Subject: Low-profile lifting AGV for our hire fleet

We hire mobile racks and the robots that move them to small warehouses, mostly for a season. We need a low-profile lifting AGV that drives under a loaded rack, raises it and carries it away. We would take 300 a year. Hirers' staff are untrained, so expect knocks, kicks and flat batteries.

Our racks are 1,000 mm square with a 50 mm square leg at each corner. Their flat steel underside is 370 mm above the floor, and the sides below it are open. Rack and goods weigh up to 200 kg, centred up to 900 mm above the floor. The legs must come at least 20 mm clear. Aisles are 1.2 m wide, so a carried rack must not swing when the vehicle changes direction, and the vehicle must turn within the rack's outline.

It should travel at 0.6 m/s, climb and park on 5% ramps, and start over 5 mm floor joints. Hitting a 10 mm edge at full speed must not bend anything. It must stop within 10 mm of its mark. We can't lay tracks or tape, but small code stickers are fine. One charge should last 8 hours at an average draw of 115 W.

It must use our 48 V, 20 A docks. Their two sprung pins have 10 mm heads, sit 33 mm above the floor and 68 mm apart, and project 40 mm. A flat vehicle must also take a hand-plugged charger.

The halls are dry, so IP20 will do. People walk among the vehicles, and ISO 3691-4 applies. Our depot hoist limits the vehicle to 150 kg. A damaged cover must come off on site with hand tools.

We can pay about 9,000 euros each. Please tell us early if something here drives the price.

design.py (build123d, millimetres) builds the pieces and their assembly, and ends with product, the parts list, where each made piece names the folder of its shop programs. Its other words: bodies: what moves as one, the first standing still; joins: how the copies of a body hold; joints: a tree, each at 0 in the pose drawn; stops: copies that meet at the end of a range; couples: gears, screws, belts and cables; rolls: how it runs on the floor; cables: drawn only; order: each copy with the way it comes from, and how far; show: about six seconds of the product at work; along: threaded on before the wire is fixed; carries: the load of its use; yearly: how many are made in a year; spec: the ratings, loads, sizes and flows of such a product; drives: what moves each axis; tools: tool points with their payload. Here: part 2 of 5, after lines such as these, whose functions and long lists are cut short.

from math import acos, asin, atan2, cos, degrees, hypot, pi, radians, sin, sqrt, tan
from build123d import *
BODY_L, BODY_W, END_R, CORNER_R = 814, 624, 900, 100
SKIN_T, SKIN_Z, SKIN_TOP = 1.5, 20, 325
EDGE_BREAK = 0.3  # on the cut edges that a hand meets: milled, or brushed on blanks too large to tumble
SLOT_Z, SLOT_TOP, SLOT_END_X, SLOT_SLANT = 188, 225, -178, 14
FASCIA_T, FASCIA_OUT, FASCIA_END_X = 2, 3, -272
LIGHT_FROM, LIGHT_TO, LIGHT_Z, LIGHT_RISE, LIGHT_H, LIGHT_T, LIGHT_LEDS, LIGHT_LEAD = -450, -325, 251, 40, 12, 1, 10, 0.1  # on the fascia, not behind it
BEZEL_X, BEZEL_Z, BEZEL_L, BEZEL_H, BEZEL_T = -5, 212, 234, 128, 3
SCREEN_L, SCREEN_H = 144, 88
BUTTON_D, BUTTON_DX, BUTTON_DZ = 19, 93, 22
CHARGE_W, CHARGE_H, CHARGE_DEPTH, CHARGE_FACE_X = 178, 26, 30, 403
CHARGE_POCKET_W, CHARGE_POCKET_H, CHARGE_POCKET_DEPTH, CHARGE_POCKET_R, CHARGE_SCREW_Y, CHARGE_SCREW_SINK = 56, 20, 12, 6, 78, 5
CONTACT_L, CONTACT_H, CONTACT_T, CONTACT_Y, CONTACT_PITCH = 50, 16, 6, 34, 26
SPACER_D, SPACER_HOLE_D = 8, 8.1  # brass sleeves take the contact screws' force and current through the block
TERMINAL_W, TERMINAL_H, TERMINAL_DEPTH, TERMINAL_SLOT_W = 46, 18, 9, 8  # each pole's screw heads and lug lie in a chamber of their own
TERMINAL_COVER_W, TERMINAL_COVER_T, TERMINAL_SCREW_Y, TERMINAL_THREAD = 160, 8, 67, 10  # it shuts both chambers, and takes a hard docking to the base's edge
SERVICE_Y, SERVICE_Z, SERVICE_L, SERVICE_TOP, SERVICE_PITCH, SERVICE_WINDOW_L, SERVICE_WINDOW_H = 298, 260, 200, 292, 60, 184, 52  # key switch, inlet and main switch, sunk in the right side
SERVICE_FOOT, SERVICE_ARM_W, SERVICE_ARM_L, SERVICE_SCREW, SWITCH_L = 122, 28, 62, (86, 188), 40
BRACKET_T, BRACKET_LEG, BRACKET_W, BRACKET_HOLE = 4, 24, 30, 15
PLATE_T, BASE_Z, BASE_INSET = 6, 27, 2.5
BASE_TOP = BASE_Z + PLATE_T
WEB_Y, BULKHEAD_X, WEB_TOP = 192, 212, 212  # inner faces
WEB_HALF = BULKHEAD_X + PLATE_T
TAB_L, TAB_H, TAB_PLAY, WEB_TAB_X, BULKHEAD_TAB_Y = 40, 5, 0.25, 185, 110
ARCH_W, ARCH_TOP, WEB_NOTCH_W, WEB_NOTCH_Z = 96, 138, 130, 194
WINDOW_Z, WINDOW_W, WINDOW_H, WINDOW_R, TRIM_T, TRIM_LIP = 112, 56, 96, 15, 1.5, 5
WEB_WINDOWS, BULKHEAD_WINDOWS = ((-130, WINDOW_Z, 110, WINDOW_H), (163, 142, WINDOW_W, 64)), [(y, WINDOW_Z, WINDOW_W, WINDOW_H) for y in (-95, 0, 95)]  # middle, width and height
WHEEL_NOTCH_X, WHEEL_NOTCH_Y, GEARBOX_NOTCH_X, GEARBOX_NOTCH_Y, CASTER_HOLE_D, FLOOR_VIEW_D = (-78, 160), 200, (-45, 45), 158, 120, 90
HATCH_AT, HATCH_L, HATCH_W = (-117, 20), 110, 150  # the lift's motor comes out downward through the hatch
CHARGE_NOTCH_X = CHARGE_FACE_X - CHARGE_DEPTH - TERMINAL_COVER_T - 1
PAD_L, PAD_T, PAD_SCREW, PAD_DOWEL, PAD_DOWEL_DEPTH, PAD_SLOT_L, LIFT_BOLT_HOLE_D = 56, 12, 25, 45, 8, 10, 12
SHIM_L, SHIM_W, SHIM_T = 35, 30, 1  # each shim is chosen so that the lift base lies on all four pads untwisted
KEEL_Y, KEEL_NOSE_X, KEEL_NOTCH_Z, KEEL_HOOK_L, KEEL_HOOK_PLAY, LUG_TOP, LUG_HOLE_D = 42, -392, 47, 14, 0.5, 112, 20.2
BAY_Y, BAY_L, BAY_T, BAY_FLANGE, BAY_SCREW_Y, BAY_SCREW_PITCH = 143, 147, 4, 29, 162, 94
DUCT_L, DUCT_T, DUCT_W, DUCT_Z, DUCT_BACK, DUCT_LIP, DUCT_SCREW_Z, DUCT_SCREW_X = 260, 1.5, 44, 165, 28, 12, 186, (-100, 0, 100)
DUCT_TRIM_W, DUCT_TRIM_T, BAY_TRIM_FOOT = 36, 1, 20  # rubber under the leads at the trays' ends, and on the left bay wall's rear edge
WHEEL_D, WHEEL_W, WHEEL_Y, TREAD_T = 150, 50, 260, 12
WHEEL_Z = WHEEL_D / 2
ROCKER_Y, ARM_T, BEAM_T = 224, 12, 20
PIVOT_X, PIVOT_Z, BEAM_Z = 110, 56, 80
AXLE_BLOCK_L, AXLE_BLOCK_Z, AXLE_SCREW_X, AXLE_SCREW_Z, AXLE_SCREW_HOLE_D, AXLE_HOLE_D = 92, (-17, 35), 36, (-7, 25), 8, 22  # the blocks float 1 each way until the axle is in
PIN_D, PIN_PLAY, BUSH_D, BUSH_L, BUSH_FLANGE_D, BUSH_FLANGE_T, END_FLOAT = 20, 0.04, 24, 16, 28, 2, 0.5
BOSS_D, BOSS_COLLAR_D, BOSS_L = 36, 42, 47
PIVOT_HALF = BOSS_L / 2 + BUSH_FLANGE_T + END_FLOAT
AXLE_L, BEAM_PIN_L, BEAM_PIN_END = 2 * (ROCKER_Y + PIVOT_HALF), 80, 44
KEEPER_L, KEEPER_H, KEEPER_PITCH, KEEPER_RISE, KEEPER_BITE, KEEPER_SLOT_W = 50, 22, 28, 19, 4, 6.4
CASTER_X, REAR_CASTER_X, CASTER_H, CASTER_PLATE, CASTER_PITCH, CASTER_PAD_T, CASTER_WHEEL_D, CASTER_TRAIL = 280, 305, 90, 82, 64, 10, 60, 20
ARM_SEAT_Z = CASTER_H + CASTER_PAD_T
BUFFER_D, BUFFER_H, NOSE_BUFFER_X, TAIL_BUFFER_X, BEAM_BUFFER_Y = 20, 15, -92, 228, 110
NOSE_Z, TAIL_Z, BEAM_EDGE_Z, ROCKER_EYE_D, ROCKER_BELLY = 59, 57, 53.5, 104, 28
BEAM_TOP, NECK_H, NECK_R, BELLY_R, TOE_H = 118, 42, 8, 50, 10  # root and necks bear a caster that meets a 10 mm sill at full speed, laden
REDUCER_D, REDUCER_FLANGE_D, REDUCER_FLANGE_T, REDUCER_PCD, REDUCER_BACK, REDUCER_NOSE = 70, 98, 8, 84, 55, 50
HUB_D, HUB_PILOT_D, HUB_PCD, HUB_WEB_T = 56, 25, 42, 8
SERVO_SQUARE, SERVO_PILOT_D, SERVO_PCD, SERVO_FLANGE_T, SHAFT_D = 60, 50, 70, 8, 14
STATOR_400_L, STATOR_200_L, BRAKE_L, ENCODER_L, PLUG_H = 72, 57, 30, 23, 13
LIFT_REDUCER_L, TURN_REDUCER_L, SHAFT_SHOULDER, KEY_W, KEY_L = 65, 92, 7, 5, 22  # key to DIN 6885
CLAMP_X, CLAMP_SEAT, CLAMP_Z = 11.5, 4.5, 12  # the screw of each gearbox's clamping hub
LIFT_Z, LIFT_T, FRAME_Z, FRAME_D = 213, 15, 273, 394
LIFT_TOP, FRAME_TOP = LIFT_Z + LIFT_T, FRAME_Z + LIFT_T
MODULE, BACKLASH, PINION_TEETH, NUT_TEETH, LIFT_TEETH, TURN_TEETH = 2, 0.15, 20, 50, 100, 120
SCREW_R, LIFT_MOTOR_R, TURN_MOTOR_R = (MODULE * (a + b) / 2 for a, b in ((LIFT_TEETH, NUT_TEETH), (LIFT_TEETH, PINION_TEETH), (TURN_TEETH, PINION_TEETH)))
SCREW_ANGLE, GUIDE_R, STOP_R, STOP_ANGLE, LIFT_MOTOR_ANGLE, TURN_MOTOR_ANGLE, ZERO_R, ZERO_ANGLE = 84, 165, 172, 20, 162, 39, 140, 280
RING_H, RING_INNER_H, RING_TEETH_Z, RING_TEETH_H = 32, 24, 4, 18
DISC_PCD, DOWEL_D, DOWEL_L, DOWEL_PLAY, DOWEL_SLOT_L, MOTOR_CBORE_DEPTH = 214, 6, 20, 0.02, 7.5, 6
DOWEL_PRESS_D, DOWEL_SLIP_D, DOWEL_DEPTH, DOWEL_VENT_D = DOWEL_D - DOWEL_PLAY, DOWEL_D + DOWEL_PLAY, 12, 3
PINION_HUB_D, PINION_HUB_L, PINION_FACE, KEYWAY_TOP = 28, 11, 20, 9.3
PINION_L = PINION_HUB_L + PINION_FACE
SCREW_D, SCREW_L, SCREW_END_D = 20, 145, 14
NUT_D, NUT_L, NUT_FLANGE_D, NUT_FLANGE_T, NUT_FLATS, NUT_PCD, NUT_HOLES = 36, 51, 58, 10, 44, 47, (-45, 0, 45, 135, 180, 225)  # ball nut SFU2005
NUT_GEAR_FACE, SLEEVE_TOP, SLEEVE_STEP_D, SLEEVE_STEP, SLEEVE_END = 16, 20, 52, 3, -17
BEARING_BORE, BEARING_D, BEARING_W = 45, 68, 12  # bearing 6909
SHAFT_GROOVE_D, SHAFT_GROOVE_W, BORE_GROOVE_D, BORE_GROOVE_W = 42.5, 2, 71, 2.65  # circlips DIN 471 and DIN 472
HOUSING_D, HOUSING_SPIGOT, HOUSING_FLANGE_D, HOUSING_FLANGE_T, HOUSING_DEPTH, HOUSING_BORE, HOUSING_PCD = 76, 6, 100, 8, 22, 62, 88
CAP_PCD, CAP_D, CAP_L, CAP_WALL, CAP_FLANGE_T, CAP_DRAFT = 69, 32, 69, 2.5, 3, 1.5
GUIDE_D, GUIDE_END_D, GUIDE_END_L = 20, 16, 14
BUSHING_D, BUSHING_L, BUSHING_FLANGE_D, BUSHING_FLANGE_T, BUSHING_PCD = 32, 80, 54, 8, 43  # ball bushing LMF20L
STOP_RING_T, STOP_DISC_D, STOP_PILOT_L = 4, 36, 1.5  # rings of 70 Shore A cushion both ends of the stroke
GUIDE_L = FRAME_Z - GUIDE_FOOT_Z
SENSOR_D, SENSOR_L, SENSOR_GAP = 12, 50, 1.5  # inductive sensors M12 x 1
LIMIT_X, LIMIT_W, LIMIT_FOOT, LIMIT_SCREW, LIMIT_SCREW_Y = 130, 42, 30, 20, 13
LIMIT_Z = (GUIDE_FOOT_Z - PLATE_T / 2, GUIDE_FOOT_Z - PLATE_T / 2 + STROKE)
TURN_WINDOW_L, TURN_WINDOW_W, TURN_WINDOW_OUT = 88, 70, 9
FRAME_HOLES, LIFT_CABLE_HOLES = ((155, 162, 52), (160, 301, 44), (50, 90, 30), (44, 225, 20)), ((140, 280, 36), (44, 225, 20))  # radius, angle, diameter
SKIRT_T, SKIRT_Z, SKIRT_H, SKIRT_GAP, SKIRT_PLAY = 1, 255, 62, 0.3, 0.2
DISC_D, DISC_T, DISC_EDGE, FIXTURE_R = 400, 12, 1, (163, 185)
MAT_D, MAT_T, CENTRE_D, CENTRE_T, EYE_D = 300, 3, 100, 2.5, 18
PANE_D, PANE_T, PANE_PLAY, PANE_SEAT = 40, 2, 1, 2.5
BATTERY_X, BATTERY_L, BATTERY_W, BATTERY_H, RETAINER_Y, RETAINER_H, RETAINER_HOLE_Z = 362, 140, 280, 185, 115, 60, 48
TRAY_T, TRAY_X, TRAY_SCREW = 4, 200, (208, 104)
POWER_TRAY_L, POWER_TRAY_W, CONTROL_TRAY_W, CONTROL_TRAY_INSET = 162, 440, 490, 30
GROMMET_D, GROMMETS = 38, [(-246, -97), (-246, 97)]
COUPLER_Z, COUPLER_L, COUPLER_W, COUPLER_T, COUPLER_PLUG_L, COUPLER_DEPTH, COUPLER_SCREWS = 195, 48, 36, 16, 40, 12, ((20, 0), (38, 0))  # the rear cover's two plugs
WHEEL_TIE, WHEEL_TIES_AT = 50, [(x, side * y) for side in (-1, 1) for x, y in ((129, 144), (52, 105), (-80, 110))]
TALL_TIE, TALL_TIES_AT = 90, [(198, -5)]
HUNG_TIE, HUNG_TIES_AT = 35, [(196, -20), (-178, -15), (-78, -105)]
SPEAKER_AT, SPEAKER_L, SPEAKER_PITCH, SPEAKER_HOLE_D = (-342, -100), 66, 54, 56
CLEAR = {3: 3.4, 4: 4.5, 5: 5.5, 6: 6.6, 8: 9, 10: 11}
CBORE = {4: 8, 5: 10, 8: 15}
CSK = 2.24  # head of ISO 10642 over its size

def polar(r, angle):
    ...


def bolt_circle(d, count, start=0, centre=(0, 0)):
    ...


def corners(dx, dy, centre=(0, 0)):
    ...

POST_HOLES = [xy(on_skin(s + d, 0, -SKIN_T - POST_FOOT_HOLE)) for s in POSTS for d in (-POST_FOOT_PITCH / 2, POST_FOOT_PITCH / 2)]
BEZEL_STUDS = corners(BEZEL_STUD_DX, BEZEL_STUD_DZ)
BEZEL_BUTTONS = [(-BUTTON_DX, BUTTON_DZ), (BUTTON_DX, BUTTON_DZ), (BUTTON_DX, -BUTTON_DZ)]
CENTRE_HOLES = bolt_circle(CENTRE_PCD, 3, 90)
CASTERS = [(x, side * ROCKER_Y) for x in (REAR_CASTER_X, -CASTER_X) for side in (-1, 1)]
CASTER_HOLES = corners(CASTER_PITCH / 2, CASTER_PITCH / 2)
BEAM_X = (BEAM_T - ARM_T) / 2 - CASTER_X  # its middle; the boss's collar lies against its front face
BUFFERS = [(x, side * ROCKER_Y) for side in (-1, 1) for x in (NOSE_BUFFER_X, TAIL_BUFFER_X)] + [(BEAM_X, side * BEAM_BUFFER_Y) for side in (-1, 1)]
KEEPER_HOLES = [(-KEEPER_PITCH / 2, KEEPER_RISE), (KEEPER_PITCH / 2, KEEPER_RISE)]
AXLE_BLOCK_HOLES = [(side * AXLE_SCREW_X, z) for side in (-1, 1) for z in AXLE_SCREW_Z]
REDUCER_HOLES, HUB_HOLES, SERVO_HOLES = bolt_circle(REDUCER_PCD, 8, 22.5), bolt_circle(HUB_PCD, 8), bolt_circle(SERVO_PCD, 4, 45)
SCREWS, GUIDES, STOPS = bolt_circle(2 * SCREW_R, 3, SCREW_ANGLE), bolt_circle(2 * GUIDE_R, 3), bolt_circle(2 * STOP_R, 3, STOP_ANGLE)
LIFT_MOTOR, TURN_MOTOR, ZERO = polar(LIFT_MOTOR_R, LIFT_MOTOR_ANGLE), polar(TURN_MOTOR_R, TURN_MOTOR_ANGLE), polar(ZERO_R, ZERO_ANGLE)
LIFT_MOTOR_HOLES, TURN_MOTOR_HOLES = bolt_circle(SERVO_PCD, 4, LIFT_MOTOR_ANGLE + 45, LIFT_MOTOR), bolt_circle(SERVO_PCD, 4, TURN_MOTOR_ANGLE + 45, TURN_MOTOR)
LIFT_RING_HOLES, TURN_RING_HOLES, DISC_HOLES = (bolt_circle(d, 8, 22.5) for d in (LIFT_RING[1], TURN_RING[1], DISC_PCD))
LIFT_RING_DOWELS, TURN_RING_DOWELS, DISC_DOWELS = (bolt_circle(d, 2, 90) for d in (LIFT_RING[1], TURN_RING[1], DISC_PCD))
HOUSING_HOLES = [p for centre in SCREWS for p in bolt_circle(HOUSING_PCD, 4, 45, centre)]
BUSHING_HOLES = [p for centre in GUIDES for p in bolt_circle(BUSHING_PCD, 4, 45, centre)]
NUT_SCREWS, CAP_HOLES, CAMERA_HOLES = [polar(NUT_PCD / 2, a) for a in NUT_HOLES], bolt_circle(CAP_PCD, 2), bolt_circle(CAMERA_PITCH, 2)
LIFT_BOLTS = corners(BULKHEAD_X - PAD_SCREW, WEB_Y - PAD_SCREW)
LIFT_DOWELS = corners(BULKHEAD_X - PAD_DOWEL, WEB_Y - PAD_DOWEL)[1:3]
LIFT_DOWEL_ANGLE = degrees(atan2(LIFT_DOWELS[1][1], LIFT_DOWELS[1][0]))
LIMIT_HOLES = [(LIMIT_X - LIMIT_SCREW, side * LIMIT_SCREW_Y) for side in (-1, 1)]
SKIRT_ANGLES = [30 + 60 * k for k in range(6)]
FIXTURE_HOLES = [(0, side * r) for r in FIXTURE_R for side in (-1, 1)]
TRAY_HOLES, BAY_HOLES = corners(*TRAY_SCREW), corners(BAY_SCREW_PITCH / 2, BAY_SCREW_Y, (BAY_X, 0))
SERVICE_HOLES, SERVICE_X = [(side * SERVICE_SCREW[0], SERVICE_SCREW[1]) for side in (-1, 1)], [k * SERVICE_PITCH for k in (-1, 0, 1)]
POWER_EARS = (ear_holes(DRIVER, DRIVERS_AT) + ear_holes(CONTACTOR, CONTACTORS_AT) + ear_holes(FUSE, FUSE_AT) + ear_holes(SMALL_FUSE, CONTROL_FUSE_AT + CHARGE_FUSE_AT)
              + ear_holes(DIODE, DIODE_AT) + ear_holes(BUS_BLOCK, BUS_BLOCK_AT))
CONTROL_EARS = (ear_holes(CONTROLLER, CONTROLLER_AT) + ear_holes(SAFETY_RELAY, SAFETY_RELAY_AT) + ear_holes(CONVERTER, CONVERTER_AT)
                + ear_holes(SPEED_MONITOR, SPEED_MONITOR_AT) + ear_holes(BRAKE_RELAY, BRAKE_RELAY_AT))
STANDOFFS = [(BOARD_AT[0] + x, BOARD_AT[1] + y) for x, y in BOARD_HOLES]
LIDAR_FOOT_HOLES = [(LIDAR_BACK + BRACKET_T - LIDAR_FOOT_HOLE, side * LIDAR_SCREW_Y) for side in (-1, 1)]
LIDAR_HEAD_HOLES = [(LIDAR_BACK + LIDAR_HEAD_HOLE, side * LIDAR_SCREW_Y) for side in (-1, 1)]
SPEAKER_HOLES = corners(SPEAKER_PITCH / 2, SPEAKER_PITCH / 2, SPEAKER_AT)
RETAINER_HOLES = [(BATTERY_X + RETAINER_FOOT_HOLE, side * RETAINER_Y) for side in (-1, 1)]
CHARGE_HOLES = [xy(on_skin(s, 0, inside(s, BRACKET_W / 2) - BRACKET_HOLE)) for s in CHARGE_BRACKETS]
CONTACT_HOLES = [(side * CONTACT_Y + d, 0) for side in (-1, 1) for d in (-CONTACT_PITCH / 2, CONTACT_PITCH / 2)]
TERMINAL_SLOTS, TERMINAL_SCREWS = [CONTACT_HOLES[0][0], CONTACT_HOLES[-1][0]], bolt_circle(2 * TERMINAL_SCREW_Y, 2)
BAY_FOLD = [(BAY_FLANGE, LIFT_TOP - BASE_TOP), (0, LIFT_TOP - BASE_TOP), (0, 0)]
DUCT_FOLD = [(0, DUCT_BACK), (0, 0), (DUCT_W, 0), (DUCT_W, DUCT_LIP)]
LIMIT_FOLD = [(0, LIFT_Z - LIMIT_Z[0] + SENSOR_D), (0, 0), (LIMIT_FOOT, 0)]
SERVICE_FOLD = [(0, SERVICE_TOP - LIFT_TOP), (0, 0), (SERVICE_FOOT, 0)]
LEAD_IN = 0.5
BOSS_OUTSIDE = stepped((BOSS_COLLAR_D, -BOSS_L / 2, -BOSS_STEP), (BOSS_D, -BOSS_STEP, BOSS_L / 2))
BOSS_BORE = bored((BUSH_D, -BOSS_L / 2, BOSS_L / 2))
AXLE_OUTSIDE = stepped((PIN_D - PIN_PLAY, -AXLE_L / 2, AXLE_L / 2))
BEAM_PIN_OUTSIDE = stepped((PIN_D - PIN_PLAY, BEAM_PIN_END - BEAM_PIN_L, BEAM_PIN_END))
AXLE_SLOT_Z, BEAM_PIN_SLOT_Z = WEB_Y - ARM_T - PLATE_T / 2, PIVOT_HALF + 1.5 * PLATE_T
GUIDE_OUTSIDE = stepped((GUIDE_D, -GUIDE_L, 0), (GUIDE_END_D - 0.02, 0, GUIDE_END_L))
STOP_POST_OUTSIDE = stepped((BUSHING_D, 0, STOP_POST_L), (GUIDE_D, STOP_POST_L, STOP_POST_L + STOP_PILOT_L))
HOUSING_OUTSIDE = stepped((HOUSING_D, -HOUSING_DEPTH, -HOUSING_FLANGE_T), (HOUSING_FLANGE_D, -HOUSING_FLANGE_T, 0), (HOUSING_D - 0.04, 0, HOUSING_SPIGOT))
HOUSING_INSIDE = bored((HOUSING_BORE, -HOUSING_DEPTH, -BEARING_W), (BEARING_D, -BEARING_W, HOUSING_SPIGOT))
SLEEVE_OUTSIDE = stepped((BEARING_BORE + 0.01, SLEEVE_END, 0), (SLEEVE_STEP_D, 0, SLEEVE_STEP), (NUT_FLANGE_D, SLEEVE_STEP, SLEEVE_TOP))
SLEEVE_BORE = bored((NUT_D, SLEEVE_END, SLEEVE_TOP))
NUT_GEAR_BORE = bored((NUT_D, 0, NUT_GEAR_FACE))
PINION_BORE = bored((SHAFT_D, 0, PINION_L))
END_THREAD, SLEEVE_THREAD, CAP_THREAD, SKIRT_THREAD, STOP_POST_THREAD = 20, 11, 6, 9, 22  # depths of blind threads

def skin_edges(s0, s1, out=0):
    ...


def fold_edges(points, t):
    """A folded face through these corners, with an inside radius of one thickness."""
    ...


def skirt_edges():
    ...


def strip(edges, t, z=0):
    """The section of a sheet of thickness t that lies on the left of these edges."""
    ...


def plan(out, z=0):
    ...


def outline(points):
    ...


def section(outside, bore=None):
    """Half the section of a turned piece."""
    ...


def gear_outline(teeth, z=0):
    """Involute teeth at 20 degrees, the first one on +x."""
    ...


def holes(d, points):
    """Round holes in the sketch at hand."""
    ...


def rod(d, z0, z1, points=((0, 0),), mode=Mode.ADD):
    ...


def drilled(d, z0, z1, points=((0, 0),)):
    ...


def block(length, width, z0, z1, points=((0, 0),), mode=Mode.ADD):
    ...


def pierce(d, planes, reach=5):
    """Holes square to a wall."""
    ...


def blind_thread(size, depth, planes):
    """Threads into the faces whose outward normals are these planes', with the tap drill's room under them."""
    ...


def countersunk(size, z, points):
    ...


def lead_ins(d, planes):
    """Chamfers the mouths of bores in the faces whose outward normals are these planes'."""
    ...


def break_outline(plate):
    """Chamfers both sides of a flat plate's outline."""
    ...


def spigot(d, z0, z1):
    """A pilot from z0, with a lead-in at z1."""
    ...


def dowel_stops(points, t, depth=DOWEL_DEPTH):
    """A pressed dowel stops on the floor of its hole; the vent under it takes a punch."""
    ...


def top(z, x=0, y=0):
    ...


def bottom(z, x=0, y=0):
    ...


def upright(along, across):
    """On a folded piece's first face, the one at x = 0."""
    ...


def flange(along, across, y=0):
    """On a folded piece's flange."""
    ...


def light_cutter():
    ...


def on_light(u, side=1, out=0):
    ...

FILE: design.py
def make_left_light():
    with BuildPart() as light:
        extrude(strip(skin_edges(LIGHT_FROM - 5, LIGHT_TO + 5, FASCIA_OUT + LIGHT_T), LIGHT_T, SLOT_TOP), SKIN_TOP - SLOT_TOP)
        add(light_cutter(), mode=Mode.INTERSECT)
        with Locations(*[on_light((k + 0.5) / LIGHT_LEDS, 1, FASCIA_OUT + LIGHT_T) for k in range(LIGHT_LEDS)]):
            Cylinder(2.5, 1)
    return light.part


def make_right_light():
    with BuildPart() as light:
        add(make_left_light())
        mirror(about=Plane.XZ, mode=Mode.REPLACE)
    return light.part


def make_bezel():
    with BuildPart() as bezel:
        with BuildSketch():
            RectangleRounded(BEZEL_L, BEZEL_H, 4)
            RectangleRounded(SCREEN_L, SCREEN_H, 2, mode=Mode.SUBTRACT)
            holes(BUTTON_D + 0.4, BEZEL_BUTTONS)
            holes(4, BEZEL_STUDS)
        extrude(amount=BEZEL_T)
    return bezel.part


CHARGE_BOLTS = [Plane((y, -CHARGE_H / 2, x - CHARGE_FACE_X), (1, 0, 0), (0, -1, 0)) for x, y in CHARGE_HOLES]
TERMINAL_THREADS = [bottom(-CHARGE_DEPTH, *p) for p in TERMINAL_SCREWS]


def make_charging_block():
    with BuildPart() as part:
        block(CHARGE_W, CHARGE_H, -CHARGE_DEPTH, 0)
        with BuildSketch():
            with Locations((-CONTACT_Y, 0), (CONTACT_Y, 0)):
                RectangleRounded(CHARGE_POCKET_W, CHARGE_POCKET_H, CHARGE_POCKET_R)
        extrude(amount=-CHARGE_POCKET_DEPTH, mode=Mode.SUBTRACT)
        with BuildSketch(Plane.XY.offset(-CHARGE_DEPTH)):  # a chamber for each pole, and a slot up for its lead
            with Locations((-CONTACT_Y, 0), (CONTACT_Y, 0)):
                RectangleRounded(TERMINAL_W, TERMINAL_H, CHARGE_POCKET_R)
            with Locations(*[(y, CHARGE_H / 2) for y in TERMINAL_SLOTS]):
                Rectangle(TERMINAL_SLOT_W, CHARGE_H)
        extrude(amount=TERMINAL_DEPTH, mode=Mode.SUBTRACT)
        drilled(SPACER_HOLE_D, -CHARGE_DEPTH, 0, CONTACT_HOLES)
        blind_thread(4, TERMINAL_THREAD, TERMINAL_THREADS)
        pierce(CLEAR[4], CHARGE_BOLTS, CHARGE_H)
        pierce(CBORE[4], CHARGE_BOLTS, CHARGE_SCREW_SINK)
    return part.part


def make_terminal_cover():
    with BuildPart() as cover:
        with BuildSketch():
            RectangleRounded(TERMINAL_COVER_W, CHARGE_H, 2)
        extrude(amount=TERMINAL_COVER_T)
        countersunk(4, TERMINAL_COVER_T, TERMINAL_SCREWS)
    return cover.part


def make_charging_contact():
    with BuildPart() as contact:
        with BuildSketch():
            RectangleRounded(CONTACT_L, CONTACT_H, 5)
            holes(5, bolt_circle(CONTACT_PITCH, 2))
        extrude(amount=CONTACT_T)
    return contact.part


BASE_THREADS = {6: BUFFERS, 5: LIDAR_FOOT_HOLES + RETAINER_HOLES + WHEEL_TIES_AT + TALL_TIES_AT, 4: SPEAKER_HOLES}


def make_base_plate(deburred=True):
    with BuildPart() as base:
        with BuildSketch():
            add(plan(-BASE_INSET))
            for (x0, x1), y in ((WHEEL_NOTCH_X, WHEEL_NOTCH_Y), (GEARBOX_NOTCH_X, GEARBOX_NOTCH_Y)):
                with Locations(*[((x0 + x1) / 2, side * (y + BODY_W / 4)) for side in (-1, 1)]):
                    RectangleRounded(x1 - x0, BODY_W / 2, 6, mode=Mode.SUBTRACT)
            holes(CASTER_HOLE_D, CASTERS)
            holes(FLOOR_VIEW_D, [(0, 0)])
            with Locations((BATTERY_X - BATTERY_L / 2, 0)):
                RectangleRounded(BATTERY_L - 40, BATTERY_W - 60, 20, mode=Mode.SUBTRACT)
            with Locations(HATCH_AT):
                RectangleRounded(HATCH_L, HATCH_W, 20, mode=Mode.SUBTRACT)
            with Locations((CHARGE_NOTCH_X, 0)):
                RectangleRounded(BODY_L / 2, CHARGE_W + 6, 6, align=(Align.MIN, Align.CENTER), mode=Mode.SUBTRACT)
            holes(SPEAKER_HOLE_D, [SPEAKER_AT])
        extrude(amount=PLATE_T)
        if deburred:
            chamfer(base.edges().group_by(Axis.Z)[-1], EDGE_BREAK)
        block(TAB_L + TAB_PLAY, PLATE_T + TAB_PLAY, 0, PLATE_T, corners(WEB_TAB_X, WEB_Y + PLATE_T / 2), Mode.SUBTRACT)
        block(PLATE_T + TAB_PLAY, TAB_L + TAB_PLAY, 0, PLATE_T, corners(BULKHEAD_X + PLATE_T / 2, BULKHEAD_TAB_Y), Mode.SUBTRACT)
        for size, points in BASE_THREADS.items():
            drilled(size, 0, PLATE_T, points)
        if deburred:
            chamfer(base.edges().group_by(Axis.Z)[0], EDGE_BREAK)
        drilled(CLEAR[4] + 0.5, 0, PLATE_T, POST_HOLES)  # play to set the posts to the covers
    return base.part


WEB_THREADS = {6: [(PIVOT_X + x, PIVOT_Z + z) for x, z in AXLE_BLOCK_HOLES], 5: [(x, DUCT_SCREW_Z) for x in DUCT_SCREW_X]}


def web_blank(half, tab, windows):
    with Locations((0, BASE_TOP)):
        Rectangle(2 * half, WEB_TOP - BASE_TOP, align=(Align.CENTER, Align.MIN))
    with Locations((-tab, BASE_TOP), (tab, BASE_TOP)):
        Rectangle(TAB_L, TAB_H, align=(Align.CENTER, Align.MAX))
    for middle, z, width, height in windows:
        with Locations((middle, z)):
            RectangleRounded(width, height, WINDOW_R, mode=Mode.SUBTRACT)


def make_side_web():
    with BuildPart() as web:
        with BuildSketch():
            web_blank(WEB_HALF, WEB_TAB_X, WEB_WINDOWS)
            RectangleRounded(ARCH_W, 2 * ARCH_TOP, 20, mode=Mode.SUBTRACT)
            with Locations((0, WEB_TOP)):
                RectangleRounded(WEB_NOTCH_W, 2 * (WEB_TOP - WEB_NOTCH_Z), 10, mode=Mode.SUBTRACT)
            holes(AXLE_HOLE_D, [(PIVOT_X, PIVOT_Z)])
            for size, points in WEB_THREADS.items():
                holes(size, points)
        extrude(amount=PLATE_T)
    return web.part


def make_bulkhead():
    with BuildPart() as bulkhead:
        with BuildSketch():
            web_blank(WEB_Y, BULKHEAD_TAB_Y, BULKHEAD_WINDOWS)
        extrude(amount=PLATE_T)
    return bulkhead.part


def make_corner_pad():
    with BuildPart() as pad:
        with BuildSketch() as sketch:
            Rectangle(PAD_L, PAD_L, align=Align.MIN)
            fillet(sketch.vertices().sort_by_distance((PAD_L, PAD_L, 0))[0], 15)
            holes(10, [(PAD_SCREW, PAD_SCREW)])
        extrude(amount=PAD_T)
        dowel_stops([(PAD_DOWEL, PAD_DOWEL)], PAD_T, PAD_DOWEL_DEPTH)
    return pad.part


def make_shim():
    with BuildPart() as shim:
        with BuildSketch():
            RectangleRounded(SHIM_L, SHIM_W, 3)
            with Locations((SHIM_L / 2, 0)):
                SlotCenterToCenter(SHIM_L, CLEAR[10], mode=Mode.SUBTRACT)
        extrude(amount=SHIM_T)
    return shim.part


def make_keel_rib():
    reach, root, hook_z = PIVOT_HALF + PLATE_T + 4, KEEL_NOSE_X + KEEL_HOOK_L, BASE_TOP + BRACKET_T + KEEL_HOOK_PLAY
    hook = [(KEEL_NOSE_X, KEEL_NOTCH_Z), (KEEL_NOSE_X, hook_z + 2), (KEEL_NOSE_X + 4, hook_z), (root, hook_z), (root, BASE_TOP)]  # over a foot of the shell
    with BuildPart() as rib:
        with BuildSketch():
            add(outline([(-WEB_HALF, BASE_TOP), (-WEB_HALF, LUG_TOP + 25), (-CASTER_X + reach, LUG_TOP), (-CASTER_X - reach, LUG_TOP), *hook]))
            with Locations((BEAM_X, KEEL_NOTCH_Z)):
                RectangleRounded(BEAM_T + 8, LUG_TOP, 5, align=(Align.CENTER, Align.MIN), mode=Mode.SUBTRACT)
        extrude(amount=PLATE_T)
    return rib.part


LUG_THREADS = [(x, BEAM_Z + z) for x, z in KEEPER_HOLES]


def make_beam_lug():
    with BuildPart() as lug:
        with BuildSketch():
            with Locations((0, BASE_TOP)):
                Rectangle(2 * KEEL_Y, LUG_TOP - BASE_TOP, align=(Align.CENTER, Align.MIN))
            holes(LUG_HOLE_D, [(0, BEAM_Z)])
            holes(6, LUG_THREADS)
        extrude(amount=PLATE_T)
    return lug.part


BAY_THREADS = [flange(BAY_SCREW_Y - BAY_Y, side * BAY_SCREW_PITCH / 2, LIFT_TOP - BASE_TOP) for side in (-1, 1)]
BAY_THREADS += [upright(COUPLER_Z - BASE_TOP, -x) for x, _ in COUPLER_SCREWS]


def make_bay_wall():
    with BuildPart() as wall:
        extrude(strip(fold_edges(BAY_FOLD, BAY_T), BAY_T), BAY_L / 2, both=True)
        with BuildSketch(upright(WINDOW_Z - BASE_TOP + 10, 0)):
            RectangleRounded(WINDOW_H, BAY_L - 60, WINDOW_R)
        extrude(amount=-BAY_T, mode=Mode.SUBTRACT)
        pierce(4, BAY_THREADS)
    return wall.part


def make_cable_tray():
    with BuildPart() as tray:
        extrude(strip(fold_edges(DUCT_FOLD, DUCT_T), DUCT_T), DUCT_L / 2, both=True)
        pierce(CLEAR[5], [upright(DUCT_SCREW_Z - DUCT_Z, x) for x in DUCT_SCREW_X])
        pierce(5, [flange(DUCT_W / 2 + d, x + 50) for x in DUCT_SCREW_X[:2] for d in (-8, 8)])  # for cable ties
    return tray.part


ROCKER_THREADS = [(x, WHEEL_Z + z) for x, z in REDUCER_HOLES]


def necked(points, necks):
    """An arm's outline, with these radii in its inside corners."""
    arm = outline(points)
    for corner, r in necks.items():
        arm = arm.fillet_2d(r, [arm.vertices().sort_by_distance((*corner, 0))[0]])
    return arm


def make_rocker_plate(deburred=True):
    nose, seat, toe, belly = NOSE_BUFFER_X - BUFFER_D / 2 - 3, BUFFER_D / 2 + 4, REAR_CASTER_X + CASTER_PLATE / 2 - 6, PIVOT_Z - ROCKER_BELLY
    heel = TAIL_BUFFER_X + seat
    neck = (heel + 14, ARM_SEAT_Z)
    with BuildPart() as rocker:
        with BuildSketch():
            add(necked([(nose, NOSE_Z), (0, NOSE_Z), (0, belly + 9), (PIVOT_X - 15, belly), (PIVOT_X + 15, belly), (TAIL_BUFFER_X - seat, TAIL_Z), (heel, TAIL_Z),
                        neck, (toe, ARM_SEAT_Z), (toe, ARM_SEAT_Z + TOE_H), (neck[0], ARM_SEAT_Z + NECK_H), (PIVOT_X + 30, ARM_SEAT_Z),
                        (0, ARM_SEAT_Z), (nose, NOSE_Z + 24)], {neck: NECK_R}))
            with Locations((0, WHEEL_Z)):
                Circle(ROCKER_EYE_D / 2)
            holes(REDUCER_D, [(0, WHEEL_Z)])
            holes(BOSS_D + 0.3, [(PIVOT_X, PIVOT_Z)])
            holes(6, ROCKER_THREADS)
        extrude(amount=ARM_T)
        if deburred:
            break_outline(rocker)
        lead_ins(REDUCER_D, [top(ARM_T, 0, WHEEL_Z), bottom(0, 0, WHEEL_Z)])
    return rocker.part


def make_axle_block():
    with BuildPart() as part:
        with BuildSketch():
            with Locations((0, AXLE_BLOCK_Z[0])):
                RectangleRounded(AXLE_BLOCK_L, AXLE_BLOCK_Z[1] - AXLE_BLOCK_Z[0], 6, align=(Align.CENTER, Align.MIN))
            holes(PIN_D, [(0, 0)])
            holes(AXLE_SCREW_HOLE_D, AXLE_BLOCK_HOLES)
            holes(6, KEEPER_HOLES)
        extrude(amount=ARM_T)
        lead_ins(PIN_D, [top(ARM_T), bottom(0)])
    return part.part


def make_beam_plate():
    heel, toe = BEAM_BUFFER_Y + BUFFER_D / 2 + 12, ROCKER_Y + CASTER_PLATE / 2 - 6
    neck, belly = heel + 44, (KEEL_Y - 4, BEAM_EDGE_Z)
    half = [(BOSS_D / 3, 2 * BEAM_Z - BEAM_TOP), belly, (heel, BEAM_EDGE_Z), (neck, ARM_SEAT_Z), (toe, ARM_SEAT_Z), (toe, ARM_SEAT_Z + TOE_H), (neck + 10, ARM_SEAT_Z + NECK_H), (neck - 16, ARM_SEAT_Z + NECK_H), (heel - 22, BEAM_TOP)]
    with BuildPart() as beam:
        with BuildSketch():
            add(necked(half + [(-y, z) for y, z in half[::-1]], {(side * y, z): r for (y, z), r in (((neck, ARM_SEAT_Z), NECK_R), (belly, BELLY_R)) for side in (-1, 1)}))
            holes(BOSS_D + 0.3, [(0, BEAM_Z)])
        extrude(amount=BEAM_T)
    return beam.part


def make_pivot_boss():
    with BuildPart() as boss:
        revolve(section(BOSS_OUTSIDE, BOSS_BORE), Axis.Z)
    return boss.part


def make_caster_pad():
    with BuildPart() as pad:
        with BuildSketch():
            RectangleRounded(CASTER_PLATE, CASTER_PLATE, 6)
            holes(6, CASTER_HOLES)
        extrude(amount=CASTER_PAD_T)
    return pad.part


def keeper_slot(z):
    block(PIN_D, 2 * KEEPER_BITE, z - KEEPER_SLOT_W / 2, z + KEEPER_SLOT_W / 2, [(0, PIN_D / 2)], Mode.SUBTRACT)


def make_rocker_axle():
    """Bar sold quenched and tempered to 30 HRC: the overhung rockers bend the whole span, and the keeper's slot lies in it."""
    with BuildPart() as axle:
        revolve(section(AXLE_OUTSIDE), Axis.Z)
        keeper_slot(AXLE_SLOT_Z)
        blind_thread(8, END_THREAD, [top(AXLE_L / 2), bottom(-AXLE_L / 2)])
    return axle.part


def make_beam_pin():
    with BuildPart() as pin:
        revolve(section(BEAM_PIN_OUTSIDE), Axis.Z)
        keeper_slot(BEAM_PIN_SLOT_Z)
    return pin.part


def make_keeper_plate():
    with BuildPart() as keeper:
        with BuildSketch():
            with Locations((0, PIN_D / 2 - KEEPER_BITE + 0.1)):
                RectangleRounded(KEEPER_L, KEEPER_H, 3, align=(Align.CENTER, Align.MIN))
            holes(CLEAR[6], KEEPER_HOLES)
        extrude(amount=PLATE_T)
    return keeper.part


def make_pivot_bush():
    with BuildPart() as bush:
        rod(BUSH_FLANGE_D, 0, BUSH_FLANGE_T)
        spigot(BUSH_D + 0.04, 0, BUSH_FLANGE_T - BUSH_L)
        drilled(PIN_D, -BUSH_L, BUSH_FLANGE_T)
    return bush.part


def make_buffer():
    with BuildPart() as buffer:
        rod(BUFFER_D, 0, BUFFER_H)
        rod(6, -6, 0)
    return buffer.part


def make_caster_plate():
    with BuildPart() as plate:
        with BuildSketch(Plane.XY.offset(CASTER_H - 5)):
            RectangleRounded(CASTER_PLATE, CASTER_PLATE, 6)
            holes(CLEAR[6], CASTER_HOLES)
        extrude(amount=5)
        rod(58, CASTER_H - 12, CASTER_H - 5)
        rod(20, CASTER_H - 18, CASTER_H - 12)
        rod(30, CASTER_H - 21, CASTER_H - 18)
    return plate.part

def make_caster_fork():
    axle = (CASTER_TRAIL, CASTER_WHEEL_D / 2)
    with BuildPart() as fork:
        rod(60, CASTER_H - 26, CASTER_H - 12.05)
        with BuildSketch(Plane.XZ):
            Polygon((-24, CASTER_H - 26), (axle[0] - 9, axle[1] - 8), (axle[0] + 12, axle[1]), (26, CASTER_H - 26), align=None)
            with Locations(axle):
                Circle(13)
            holes(12.1, [axle])
        extrude(amount=5.9, both=True)
        drilled(20.1, CASTER_H - 18, CASTER_H)
        drilled(30.2, CASTER_H - 21.1, CASTER_H - 17.95)
    return fork.part


def make_caster_wheel():
    with BuildPart() as wheel:
        rod(CASTER_WHEEL_D, 6, 26)
        rod(CASTER_WHEEL_D, -26, -6)
        fillet(wheel.edges(), 3)
        drilled(40, 23, 26)
        drilled(40, -26, -23)
        rod(12, -25, 25)
    return wheel.part


WHEEL_IN = WHEEL_Y - WHEEL_W / 2 - (ROCKER_Y - ARM_T / 2)  # from the gearbox's flange
RIM_D = WHEEL_D - 2 * TREAD_T


def make_wheel_hub():
    with BuildPart() as hub:
        rod(RIM_D, WHEEL_IN, WHEEL_IN + WHEEL_W)
        drilled(RIM_D - 14, WHEEL_IN, REDUCER_NOSE)
        drilled(RIM_D - 14, REDUCER_NOSE + HUB_WEB_T, WHEEL_IN + WHEEL_W)
        drilled(HUB_PILOT_D, 0, WHEEL_W * 2)
        lead_ins(HUB_PILOT_D, [bottom(REDUCER_NOSE)])
        drilled(CLEAR[5], 0, WHEEL_W * 2, HUB_HOLES)
        drilled(18, 0, WHEEL_W * 2, bolt_circle(86, 6))
        drilled(6, 0, WHEEL_W * 2, bolt_circle(HUB_PCD + 4, 2, 22.5))  # jacking holes
    return hub.part


def make_wheel_tyre():
    with BuildPart() as tyre:
        rod(WHEEL_D, WHEEL_IN, WHEEL_IN + WHEEL_W)
        fillet(tyre.edges().filter_by(GeomType.CIRCLE), 4)
        drilled(RIM_D, WHEEL_IN, WHEEL_IN + WHEEL_W)
    return tyre.part


def servo_square(z0, z1, relieved=False):
    with BuildSketch() as square:
        RectangleRounded(SERVO_SQUARE, SERVO_SQUARE, 5)
        if relieved:
            with Locations(*corners(SERVO_SQUARE / 2, SERVO_SQUARE / 2)):
                RectangleRounded(23, 23, 5, mode=Mode.SUBTRACT)
    extrude(square.sketch.moved(Pos(0, 0, z0)), z1 - z0)


def servo_stator(length):
    with BuildPart() as stator:
        servo_square(-SERVO_FLANGE_T, 0)
        servo_square(-length, -SERVO_FLANGE_T, relieved=True)
        spigot(SERVO_PILOT_D - 0.02, 0, 3)
        block(2 * PLUG_H, 22, 2 - length, 22 - length, [(SERVO_SQUARE / 2, 0)])  # power and brake plug
        drilled(CLEAR[5], -SERVO_FLANGE_T, 0, SERVO_HOLES)
        drilled(SHAFT_D + 0.1, -length, 3)
        drilled(33, 8 - length, -10)
    return stator.part


def servo_brake(length):
    with BuildPart() as brake:
        servo_square(-length - BRAKE_L, -length, relieved=True)
        drilled(SHAFT_D + 0.1, -length - BRAKE_L, -length)
        drilled(45, -length - 10.2, -length - 5.8)
    return brake.part


def servo_encoder(length):
    face = -length - BRAKE_L
    with BuildPart() as encoder:
        rod(56, face - ENCODER_L, face)
        fillet(encoder.edges().sort_by(Axis.Z)[0], 4)
        block(2 * PLUG_H, 18, face - 18, face - 3, [(SERVO_SQUARE / 2, 0)])  # encoder plug
        drilled(34, face - 12, face)
    return encoder.part


def servo_rotor(length):
    with BuildPart() as rotor:
        spigot(SHAFT_D, -length - BRAKE_L - 6, 30)
        rod(32, 8.2 - length, -10.2)  # magnets
        rod(44, -length - 10, -length - 6)  # brake disc
        rod(30, -length - BRAKE_L - 8, -length - BRAKE_L - 6)  # code disc
    return rotor.part


def motor_adapter(face):
    servo_square(face, face + 25)


def across_hub(y, face=0):
    return Plane((CLAMP_X, y, face + CLAMP_Z), (1, 0, 0), (0, 1, 0))


def input_room(face):
    drilled(SERVO_PILOT_D, face, face + 4)
    lead_ins(SERVO_PILOT_D, [bottom(face)])
    drilled(38, face, face + 20)
    drilled(32.1, face, face + 34.1)
    pierce(8, [across_hub(20, face)], 15)  # for the clamping screw's key
    drilled(12.1, face, face + 46)
    drilled(5, face, face + 12, SERVO_HOLES)


def make_reducer_input():
    """The sun shaft with its clamping hub; the motor's flange is at z = 0."""
    with BuildPart() as sun:
        rod(32, 5, 34)
        rod(12, 34, 44.8)
        drilled(SHAFT_D, 5, 31)
        block(32, 1, 5, 20, [(16, 0)], Mode.SUBTRACT)
        pierce(4, [across_hub(0)], 16)
        pierce(CLEAR[4], [across_hub(8)], 8)
        pierce(7.5, [across_hub(CLAMP_SEAT + 8)], 8)
    return sun.part


def make_drive_gearbox():
    with BuildPart() as housing:
        spigot(REDUCER_D - 0.03, 25 - REDUCER_BACK, REDUCER_NOSE - 6)
        rod(REDUCER_FLANGE_D, -REDUCER_FLANGE_T, 0)
        motor_adapter(-REDUCER_BACK)
        input_room(-REDUCER_BACK)
        drilled(HUB_D + 0.1, 44.9 - REDUCER_BACK, REDUCER_NOSE)
        drilled(HUB_D + 6.1, 9.95, 30.05)
        drilled(CLEAR[6], -REDUCER_FLANGE_T, 0, REDUCER_HOLES)
    return housing.part


def make_drive_output():
    with BuildPart() as carrier:
        rod(HUB_D, 45 - REDUCER_BACK, REDUCER_NOSE)
        rod(HUB_D + 6, 10, 30)  # between the taper bearings
        spigot(HUB_PILOT_D - 0.02, REDUCER_NOSE, REDUCER_NOSE + 4)
        drilled(5, REDUCER_NOSE - 12, REDUCER_NOSE, HUB_HOLES)
    return carrier.part


def shaft_gearbox(length):
    with BuildPart() as housing:
        rod(SERVO_SQUARE - 1, 25 - length, -12)
        servo_square(-12, 0)
        spigot(SERVO_PILOT_D - 0.02, 0, 3)
        motor_adapter(-length)
        input_room(-length)
        drilled(44.1, 44.9 - length, -9.95)
        drilled(17.1, -10, 3)
        drilled(5, -12, 0, SERVO_HOLES)
    return housing.part


KEY_Z = SHAFT_SHOULDER + 4


def shaft_output(length):
    end = SHAFT_SHOULDER + PINION_L - 1
    with BuildPart() as carrier:
        rod(44, 45 - length, -10)
        rod(17, -10, SHAFT_SHOULDER)
        spigot(SHAFT_D - 0.01, SHAFT_SHOULDER, end)
        block(6, KEY_W, KEY_Z, KEY_Z + KEY_L, [(SHAFT_D / 2, 0)], Mode.SUBTRACT)
        drilled(5, end - 14, end)
    return carrier.part


def make_key():
    with BuildPart() as key:
        block(KEY_W, KEY_W, KEY_Z, KEY_Z + KEY_L, [(SHAFT_D / 2 - 3 + KEY_W / 2, 0)])
    return key.part


LIFT_BASE_BORES = {HOUSING_D: SCREWS, BUSHING_D: GUIDES, SERVO_PILOT_D: [LIFT_MOTOR]}
LIFT_BASE_THREADS = {8: LIFT_RING_HOLES, 5: HOUSING_HOLES + BUSHING_HOLES + LIMIT_HOLES + TRAY_HOLES + SERVICE_HOLES + HUNG_TIES_AT, 4: CAMERA_HOLES}


def make_lift_base():
    with BuildPart() as base:
        with BuildSketch():
            RectangleRounded(2 * WEB_HALF, 2 * (WEB_Y + PLATE_T), 10)
            with Locations(Location(polar(TURN_MOTOR_R + TURN_WINDOW_OUT, TURN_MOTOR_ANGLE), TURN_MOTOR_ANGLE)):
                RectangleRounded(TURN_WINDOW_L, TURN_WINDOW_W, 10, mode=Mode.SUBTRACT)
            for r, angle, d in LIFT_CABLE_HOLES:
                holes(d, [polar(r, angle)])
            for d, points in (*LIFT_BASE_BORES.items(), *LIFT_BASE_THREADS.items()):
                holes(d, points)
            holes(LIFT_BOLT_HOLE_D, LIFT_BOLTS)
            holes(CLEAR[6], STOPS)
            holes(CLEAR[5], LIFT_MOTOR_HOLES)
        extrude(amount=LIFT_T)
        dowel_seats(LIFT_DOWELS, LIFT_T, PAD_SLOT_L, LIFT_DOWEL_ANGLE)
        dowel_stops(LIFT_RING_DOWELS, LIFT_T)
        lead_ins(BUSHING_D, [top(LIFT_T, *p) for p in GUIDES])
        lead_ins(HOUSING_D, [bottom(0, *p) for p in SCREWS])
        lead_ins(SERVO_PILOT_D, [bottom(0, *LIFT_MOTOR)])
        drilled(CBORE[5], LIFT_T - MOTOR_CBORE_DEPTH, LIFT_T, LIFT_MOTOR_HOLES)
    return base.part


FRAME_THREADS = {8: TURN_RING_HOLES, 4: CAMERA_HOLES}
SKIRT_SCREWS = [Plane((*polar(FRAME_D / 2, a), LIFT_T / 2), (0, 0, 1), (*polar(1, a), 0)) for a in SKIRT_ANGLES]


def make_lift_frame():
    with BuildPart() as frame:
        with BuildSketch():
            Circle(FRAME_D / 2)
            for r, angle, d in FRAME_HOLES:
                holes(d, [polar(r, angle)])
            for size, points in FRAME_THREADS.items():
                holes(size, points)
            holes(SERVO_PILOT_D, [TURN_MOTOR])
            holes(CLEAR[5], TURN_MOTOR_HOLES)
            holes(GUIDE_END_D, GUIDES)
            holes(SCREW_END_D + 0.5, SCREWS)
            holes(SENSOR_D, [ZERO])
        extrude(amount=LIFT_T)
        chamfer(frame.edges().group_by(Axis.Z)[-1].sort_by(SortBy.LENGTH)[-1], LEAD_IN)
        dowel_stops(TURN_RING_DOWELS, LIFT_T)
        lead_ins(GUIDE_END_D, [bottom(0, *p) for p in GUIDES])
        lead_ins(SERVO_PILOT_D, [bottom(0, *TURN_MOTOR)])
        drilled(CBORE[5], LIFT_T - MOTOR_CBORE_DEPTH, LIFT_T, TURN_MOTOR_HOLES)
        blind_thread(4, SKIRT_THREAD, SKIRT_SCREWS)
    return frame.part


def make_skirt():
    with BuildPart() as skirt:
        extrude(strip(skirt_edges(), SKIRT_T, SKIRT_Z - FRAME_Z), SKIRT_H)
        pierce(5, SKIRT_SCREWS)
    return skirt.part


def make_nut_housing():
    with BuildPart() as housing:
        revolve(section(HOUSING_OUTSIDE, HOUSING_INSIDE), Axis.Z)
        drilled(BORE_GROOVE_D, 0, BORE_GROOVE_W)
        drilled(CLEAR[5], -HOUSING_FLANGE_T, 0, bolt_circle(HOUSING_PCD, 4, 45))
        blind_thread(3, CAP_THREAD, [bottom(-HOUSING_DEPTH, *p) for p in CAP_HOLES])
    return housing.part


def make_nut_sleeve():
    with BuildPart() as sleeve:
        revolve(section(SLEEVE_OUTSIDE, SLEEVE_BORE), Axis.Z)
        with BuildSketch(Plane.XY.offset(-BEARING_W)):
            Circle(BEARING_BORE)
            holes(SHAFT_GROOVE_D, [(0, 0)])
        extrude(amount=-SHAFT_GROOVE_W, mode=Mode.SUBTRACT)
        blind_thread(6, SLEEVE_THREAD, [top(SLEEVE_TOP, *p) for p in NUT_SCREWS])
    return sleeve.part


def make_nut_gear():
    with BuildPart() as gear:
        extrude(gear_outline(NUT_TEETH), NUT_GEAR_FACE)
        revolve(section(NUT_GEAR_BORE), Axis.Z, mode=Mode.SUBTRACT)
        drilled(CLEAR[6], 0, NUT_GEAR_FACE, NUT_SCREWS)
    return gear.part


def make_pinion():
    with BuildPart() as pinion:
        rod(PINION_HUB_D, 0, PINION_HUB_L)
        chamfer(pinion.edges().sort_by(Axis.Z)[0], LEAD_IN)
        extrude(gear_outline(PINION_TEETH, PINION_HUB_L), PINION_FACE)
        revolve(section(PINION_BORE), Axis.Z, mode=Mode.SUBTRACT)
        block(KEYWAY_TOP, KEY_W, 0, PINION_L, [(KEYWAY_TOP / 2, 0)], Mode.SUBTRACT)
    return pinion.part


def cap_core():
    r, depth = CAP_D / 2 - CAP_WALL, CAP_L - CAP_WALL
    with BuildPart() as core:
        revolve(section([(r - depth * tan(radians(CAP_DRAFT)), -depth), (r, 0)]), Axis.Z)
        fillet(core.edges().filter_by(GeomType.CIRCLE).sort_by(Axis.Z)[0], 1)
    return core.part


def make_dust_cap():
    r, rim, slope = CAP_D / 2, HOUSING_D / 2 + 1, tan(radians(CAP_DRAFT))
    with BuildPart() as cap:
        revolve(section([(r - CAP_L * slope, -CAP_L), (r - CAP_FLANGE_T * slope, -CAP_FLANGE_T), (rim - CAP_FLANGE_T * slope, -CAP_FLANGE_T), (rim, 0)]), Axis.Z)
        fillet(cap.edges().filter_by(GeomType.CIRCLE).sort_by(Axis.Z)[0], CAP_WALL + 1)
        fillet(cap.edges().filter_by(GeomType.CIRCLE).group_by(Axis.Z)[-2].sort_by(SortBy.RADIUS)[0], 1.5)
        add(cap_core(), mode=Mode.SUBTRACT)
        drilled(CLEAR[3] + 0.2, -CAP_FLANGE_T, 0, CAP_HOLES)
    return cap.part


def make_guide_shaft():
    with BuildPart() as shaft:
        revolve(section(GUIDE_OUTSIDE), Axis.Z)
        blind_thread(8, END_THREAD, [top(GUIDE_END_L), bottom(-GUIDE_L)])
    return shaft.part


def make_stop_post():
    """The pilot centres a stop ring, and is the frame's solid stop before the ball screws reach the floors of their dust caps."""
    with BuildPart() as post:
        revolve(section(STOP_POST_OUTSIDE), Axis.Z)
        blind_thread(6, STOP_POST_THREAD, [bottom(0)])
    return post.part


def ring(outside, bore, t):
    with BuildPart() as part:
        with BuildSketch():
            Circle(outside / 2)
            holes(bore, [(0, 0)])
        extrude(amount=t)
    return part.part


def make_stop_disc():
    return ring(STOP_DISC_D, CLEAR[8], PLATE_T)


def make_stop_ring():
    return ring(BUSHING_D, GUIDE_D + 1, STOP_RING_T)


LIMIT_SENSORS = [upright(LIFT_Z - z, 0) for z in LIMIT_Z]


def make_limit_bracket():
    with BuildPart() as bracket:
        extrude(strip(fold_edges(LIMIT_FOLD, BRACKET_T), BRACKET_T), LIMIT_W / 2, both=True)
        pierce(SENSOR_D, LIMIT_SENSORS)
        pierce(CLEAR[5], [flange(LIMIT_SCREW, side * LIMIT_SCREW_Y) for side in (-1, 1)])
    return bracket.part


def make_ball_screw():
    with BuildPart() as screw:
        rod(SCREW_D, -SCREW_L, 0)
        rod(SCREW_END_D, 0, LIFT_T - 1)
        rod(12, LIFT_T - 1, LIFT_T + 19)
        chamfer([screw.edges().sort_by(Axis.Z)[k] for k in (0, -1)], 1)
        key_socket(5, LIFT_T + 19, 6)  # to hold it while its nut is tightened
    return screw.part


def make_ball_nut():
    with BuildPart() as nut:
        with BuildSketch():
            Circle(NUT_FLANGE_D / 2)
            Rectangle(NUT_FLANGE_D, NUT_FLATS, mode=Mode.INTERSECT)
            holes(CLEAR[6], NUT_SCREWS)
        extrude(amount=NUT_FLANGE_T)
        spigot(NUT_D - 0.03, 0, NUT_FLANGE_T - NUT_L)
        drilled(SCREW_D + 0.1, -NUT_L, NUT_FLANGE_T)
    return nut.part


def make_ball_bushing():
    with BuildPart() as bushing:
        rod(BUSHING_FLANGE_D, 0, BUSHING_FLANGE_T)
        spigot(BUSHING_D - 0.02, 0, BUSHING_FLANGE_T - BUSHING_L)
        drilled(GUIDE_D + 0.04, -BUSHING_L, BUSHING_FLANGE_T)
        drilled(CLEAR[5], 0, BUSHING_FLANGE_T, bolt_circle(BUSHING_PCD, 4, 45))
    return bushing.part


def race(d, z0, z1, play=0):
    """The parting of a bearing's two rings, with the row of balls as a ridge."""
    r, middle = d / 2 + play, (z0 + z1) / 2
    return [(r, z0), (r, middle - 2.5), (r + 2.5, middle), (r, middle + 2.5), (r, z1)]


def make_bearing_inner():
    with BuildPart() as inner:
        revolve(section(race(54, -BEARING_W, 0), [(BEARING_BORE / 2, -BEARING_W), (BEARING_BORE / 2, 0)]), Axis.Z)
    return inner.part


def make_bearing_outer():
    with BuildPart() as outer:
        revolve(section([(BEARING_D / 2, -BEARING_W), (BEARING_D / 2, 0)], race(54, -BEARING_W, 0, 0.05)), Axis.Z)
        drilled(HOUSING_BORE - 2, -0.5, 0)
        drilled(HOUSING_BORE - 2, -BEARING_W, 0.5 - BEARING_W)
    return outer.part


def circlip(groove, back, lug, t):
    """Back and lug are its widths out from the groove's floor, less than 0 in a bore."""
    eyes = [polar((groove + lug) / 2, side * 18) for side in (-1, 1)]
    with BuildPart() as clip:
        add(ring(max(groove, groove + 2 * back), min(groove, groove + 2 * back), t))
        rod(abs(lug) - 0.2, 0, t, eyes)
        drilled(2.5, 0, t, eyes)
        block(groove, eyes[1][1], 0, t, [(groove / 2, 0)], Mode.SUBTRACT)
    return clip.part


def dowel_seats(points, depth, length=DOWEL_SLOT_L, angle=90):
    """A hole that locates and a slot that only clocks."""
    with BuildSketch() as seats:
        with Locations(points[0]):
            Circle(DOWEL_SLIP_D / 2)
        with Locations(points[1]):
            SlotOverall(length, DOWEL_SLIP_D, rotation=angle)
    extrude(seats.sketch, depth, mode=Mode.SUBTRACT)


def slewing_inner(sizes):
    bore, circle, raceway, _ = sizes
    with BuildPart() as inner:
        revolve(section([(raceway / 2, 0), *race(raceway, RING_TEETH_Z, RING_INNER_H)[1:]], [(bore / 2, 0), (bore / 2, RING_INNER_H)]), Axis.Z)
        drilled(CLEAR[8], 0, RING_INNER_H, bolt_circle(circle, 8, 22.5))
        drilled(CBORE[8], RING_INNER_H - 8, RING_INNER_H, bolt_circle(circle, 8, 22.5))
        dowel_seats(bolt_circle(circle, 2, 90), RING_INNER_H)
    return inner.part


def slewing_outer(sizes, teeth, tapped=False):
    _, _, raceway, rim = sizes
    with BuildPart() as outer:
        extrude(gear_outline(teeth, RING_TEETH_Z), RING_TEETH_H)
        rod(rim, RING_TEETH_Z, RING_H)
        revolve(section([*race(raceway, RING_TEETH_Z, RING_INNER_H, 0.05)[:-1], (raceway / 2 + 0.05, RING_H)]), Axis.Z, mode=Mode.SUBTRACT)
        if tapped:
            drilled(8, RING_H - 18, RING_H, DISC_HOLES)
            drilled(DOWEL_PRESS_D, RING_H - 9, RING_H, DISC_DOWELS)
    return outer.part


# ================================================================ turntable
def make_turntable_disc():
    with BuildPart() as disc:
        rod(DISC_D, 0, DISC_T)
        chamfer(disc.edges().sort_by(Axis.Z)[-1], DISC_EDGE)
        chamfer(disc.edges().sort_by(Axis.Z)[0], EDGE_BREAK)
        drilled(10, 0, DISC_T, FIXTURE_HOLES)  # M10 for fixtures, and for the eyes that the vehicle is hoisted by
        lead_ins(10, [top(DISC_T, *p) for p in FIXTURE_HOLES])
        with Locations(bottom(0, *ZERO)):
            CounterSinkHole(3, CSK * 3, counter_sink_angle=90)  # for the zero sensor's steel target
        drilled(PANE_D - 8, 0, DISC_T)
        drilled(PANE_D + PANE_PLAY, DISC_T - PANE_SEAT, DISC_T)
        drilled(3, 0, DISC_T, CENTRE_HOLES)
        dowel_seats(DISC_DOWELS, DISC_T)
        countersunk(8, DISC_T, DISC_HOLES)
    return disc.part


def make_turntable_mat():
    return ring(MAT_D, CENTRE_D, MAT_T)


def make_centre_cap():
    with BuildPart() as cap:
        add(ring(CENTRE_D - 1, EYE_D, CENTRE_T))
        countersunk(3, CENTRE_T, CENTRE_HOLES)
    return cap.part


def make_camera_window():
    with BuildPart() as pane:
        rod(PANE_D, 0, PANE_T)
    return pane.part


def make_power_tray():
    with BuildPart() as tray:
        with BuildSketch():
            with Locations((TRAY_X + POWER_TRAY_L / 2, 0)):
                RectangleRounded(POWER_TRAY_L, POWER_TRAY_W, 12)
            holes(CLEAR[5], TRAY_HOLES[2:])
            holes(CLEAR[4] + 0.5, BAY_HOLES)  # play for the welded walls
            holes(4, POWER_EARS)
        extrude(amount=TRAY_T)
    return tray.part


def make_control_tray():
    with BuildPart() as tray:
        with BuildSketch() as sketch:
            add(plan(-CONTROL_TRAY_INSET))
            with Locations((-TRAY_X, 0)):
                Rectangle(BODY_L, CONTROL_TRAY_W, align=(Align.MAX, Align.CENTER), mode=Mode.INTERSECT)
            fillet(sketch.vertices().group_by(Axis.X)[-1], 12)
            holes(CLEAR[5], TRAY_HOLES[:2])
            holes(4, CONTROL_EARS)
            holes(4.2, STANDOFFS)
            holes(GROMMET_D, GROMMETS)
        extrude(amount=TRAY_T)
        countersunk(4, TRAY_T, LIDAR_HEAD_HOLES)
    return tray.part


def make_service_panel():
    with BuildPart() as panel:
        extrude(strip(fold_edges(SERVICE_FOLD, TRAY_T), TRAY_T), SERVICE_L / 2, both=True)
        with BuildSketch(flange(SERVICE_FOOT, 0)):
            RectangleRounded(2 * SERVICE_ARM_L, SERVICE_L - 2 * SERVICE_ARM_W, 10)  # round a gear of the lift
        extrude(amount=-TRAY_T, mode=Mode.SUBTRACT)
        pierce(CLEAR[5], [flange(SERVICE_Y - y, x) for x, y in SERVICE_HOLES])
        pierce(BUTTON_D + 0.4, [upright(SERVICE_Z - LIFT_TOP, x) for x in SERVICE_X])
    return panel.part


def make_socket():
    with BuildPart() as socket:
        block(COUPLER_L, COUPLER_W, 0, COUPLER_T, [(COUPLER_L / 2, 0)])
        block(2 * COUPLER_DEPTH, COUPLER_W - 6, 3, COUPLER_T - 3, mode=Mode.SUBTRACT)
        drilled(CLEAR[4], 0, COUPLER_T, COUPLER_SCREWS)
    return socket.part


def make_plug():
    with BuildPart() as plug:
        block(COUPLER_PLUG_L, COUPLER_W, 1, COUPLER_T - 1, [(-COUPLER_PLUG_L / 2, 0)])
        block(2 * COUPLER_DEPTH, COUPLER_W - 6, 3, COUPLER_T - 3)
    return plug.part


def make_grommet():
    with BuildPart() as grommet:
        rod(GROMMET_D + 3, 0, 1.5)
        rod(GROMMET_D, -TRAY_T, 0)
        revolve(section([(GROMMET_D / 2 - 0.5, -TRAY_T - 2), (GROMMET_D / 2 + 0.8, -TRAY_T - 0.5), (GROMMET_D / 2 + 0.8, -TRAY_T)]), Axis.Z)  # lip
        drilled(GROMMET_D - 3, -TRAY_T - 2, 1.5)
    return grommet.part


def edge_trim(width, height):
    """Lines a window in a web, whose face is at z = 0."""
    with BuildPart() as trim:
        for grow, amount, mode in ((TRIM_LIP, TRIM_T, Mode.ADD), (0, -PLATE_T, Mode.ADD), (-TRIM_T, PLATE_T, Mode.SUBTRACT)):
            with BuildSketch():
                RectangleRounded(width + 2 * grow, height + 2 * grow, WINDOW_R + grow)
            extrude(amount=amount, both=mode == Mode.SUBTRACT, mode=mode)
    return trim.part


def make_tray_trim():
    """Grips the end of a cable tray's floor, whose end is at x = 0 and whose top is at z = 0."""
    with BuildPart() as trim:
        block(TRIM_LIP + DUCT_TRIM_T, DUCT_TRIM_W, -DUCT_T - DUCT_TRIM_T, DUCT_TRIM_T, [((DUCT_TRIM_T - TRIM_LIP) / 2, 0)])
        block(TRIM_LIP, DUCT_TRIM_W, -DUCT_T, 0, [(-TRIM_LIP / 2, 0)], Mode.SUBTRACT)
    return trim.part


BAY_TRIM_FOLD = [*BAY_FOLD[:2], (0, BAY_TRIM_FOOT)]


def make_bay_trim():
    """Lines a bay wall's rear edge, with its lip on the side where the leads pass."""
    with BuildPart() as trim:
        extrude(strip(fold_edges(BAY_TRIM_FOLD, BAY_T), BAY_T + TRIM_T), TRIM_T + TRIM_LIP)
        extrude(strip(fold_edges(BAY_TRIM_FOLD, BAY_T), BAY_T, TRIM_T), TRIM_LIP, mode=Mode.SUBTRACT)
    return trim.part
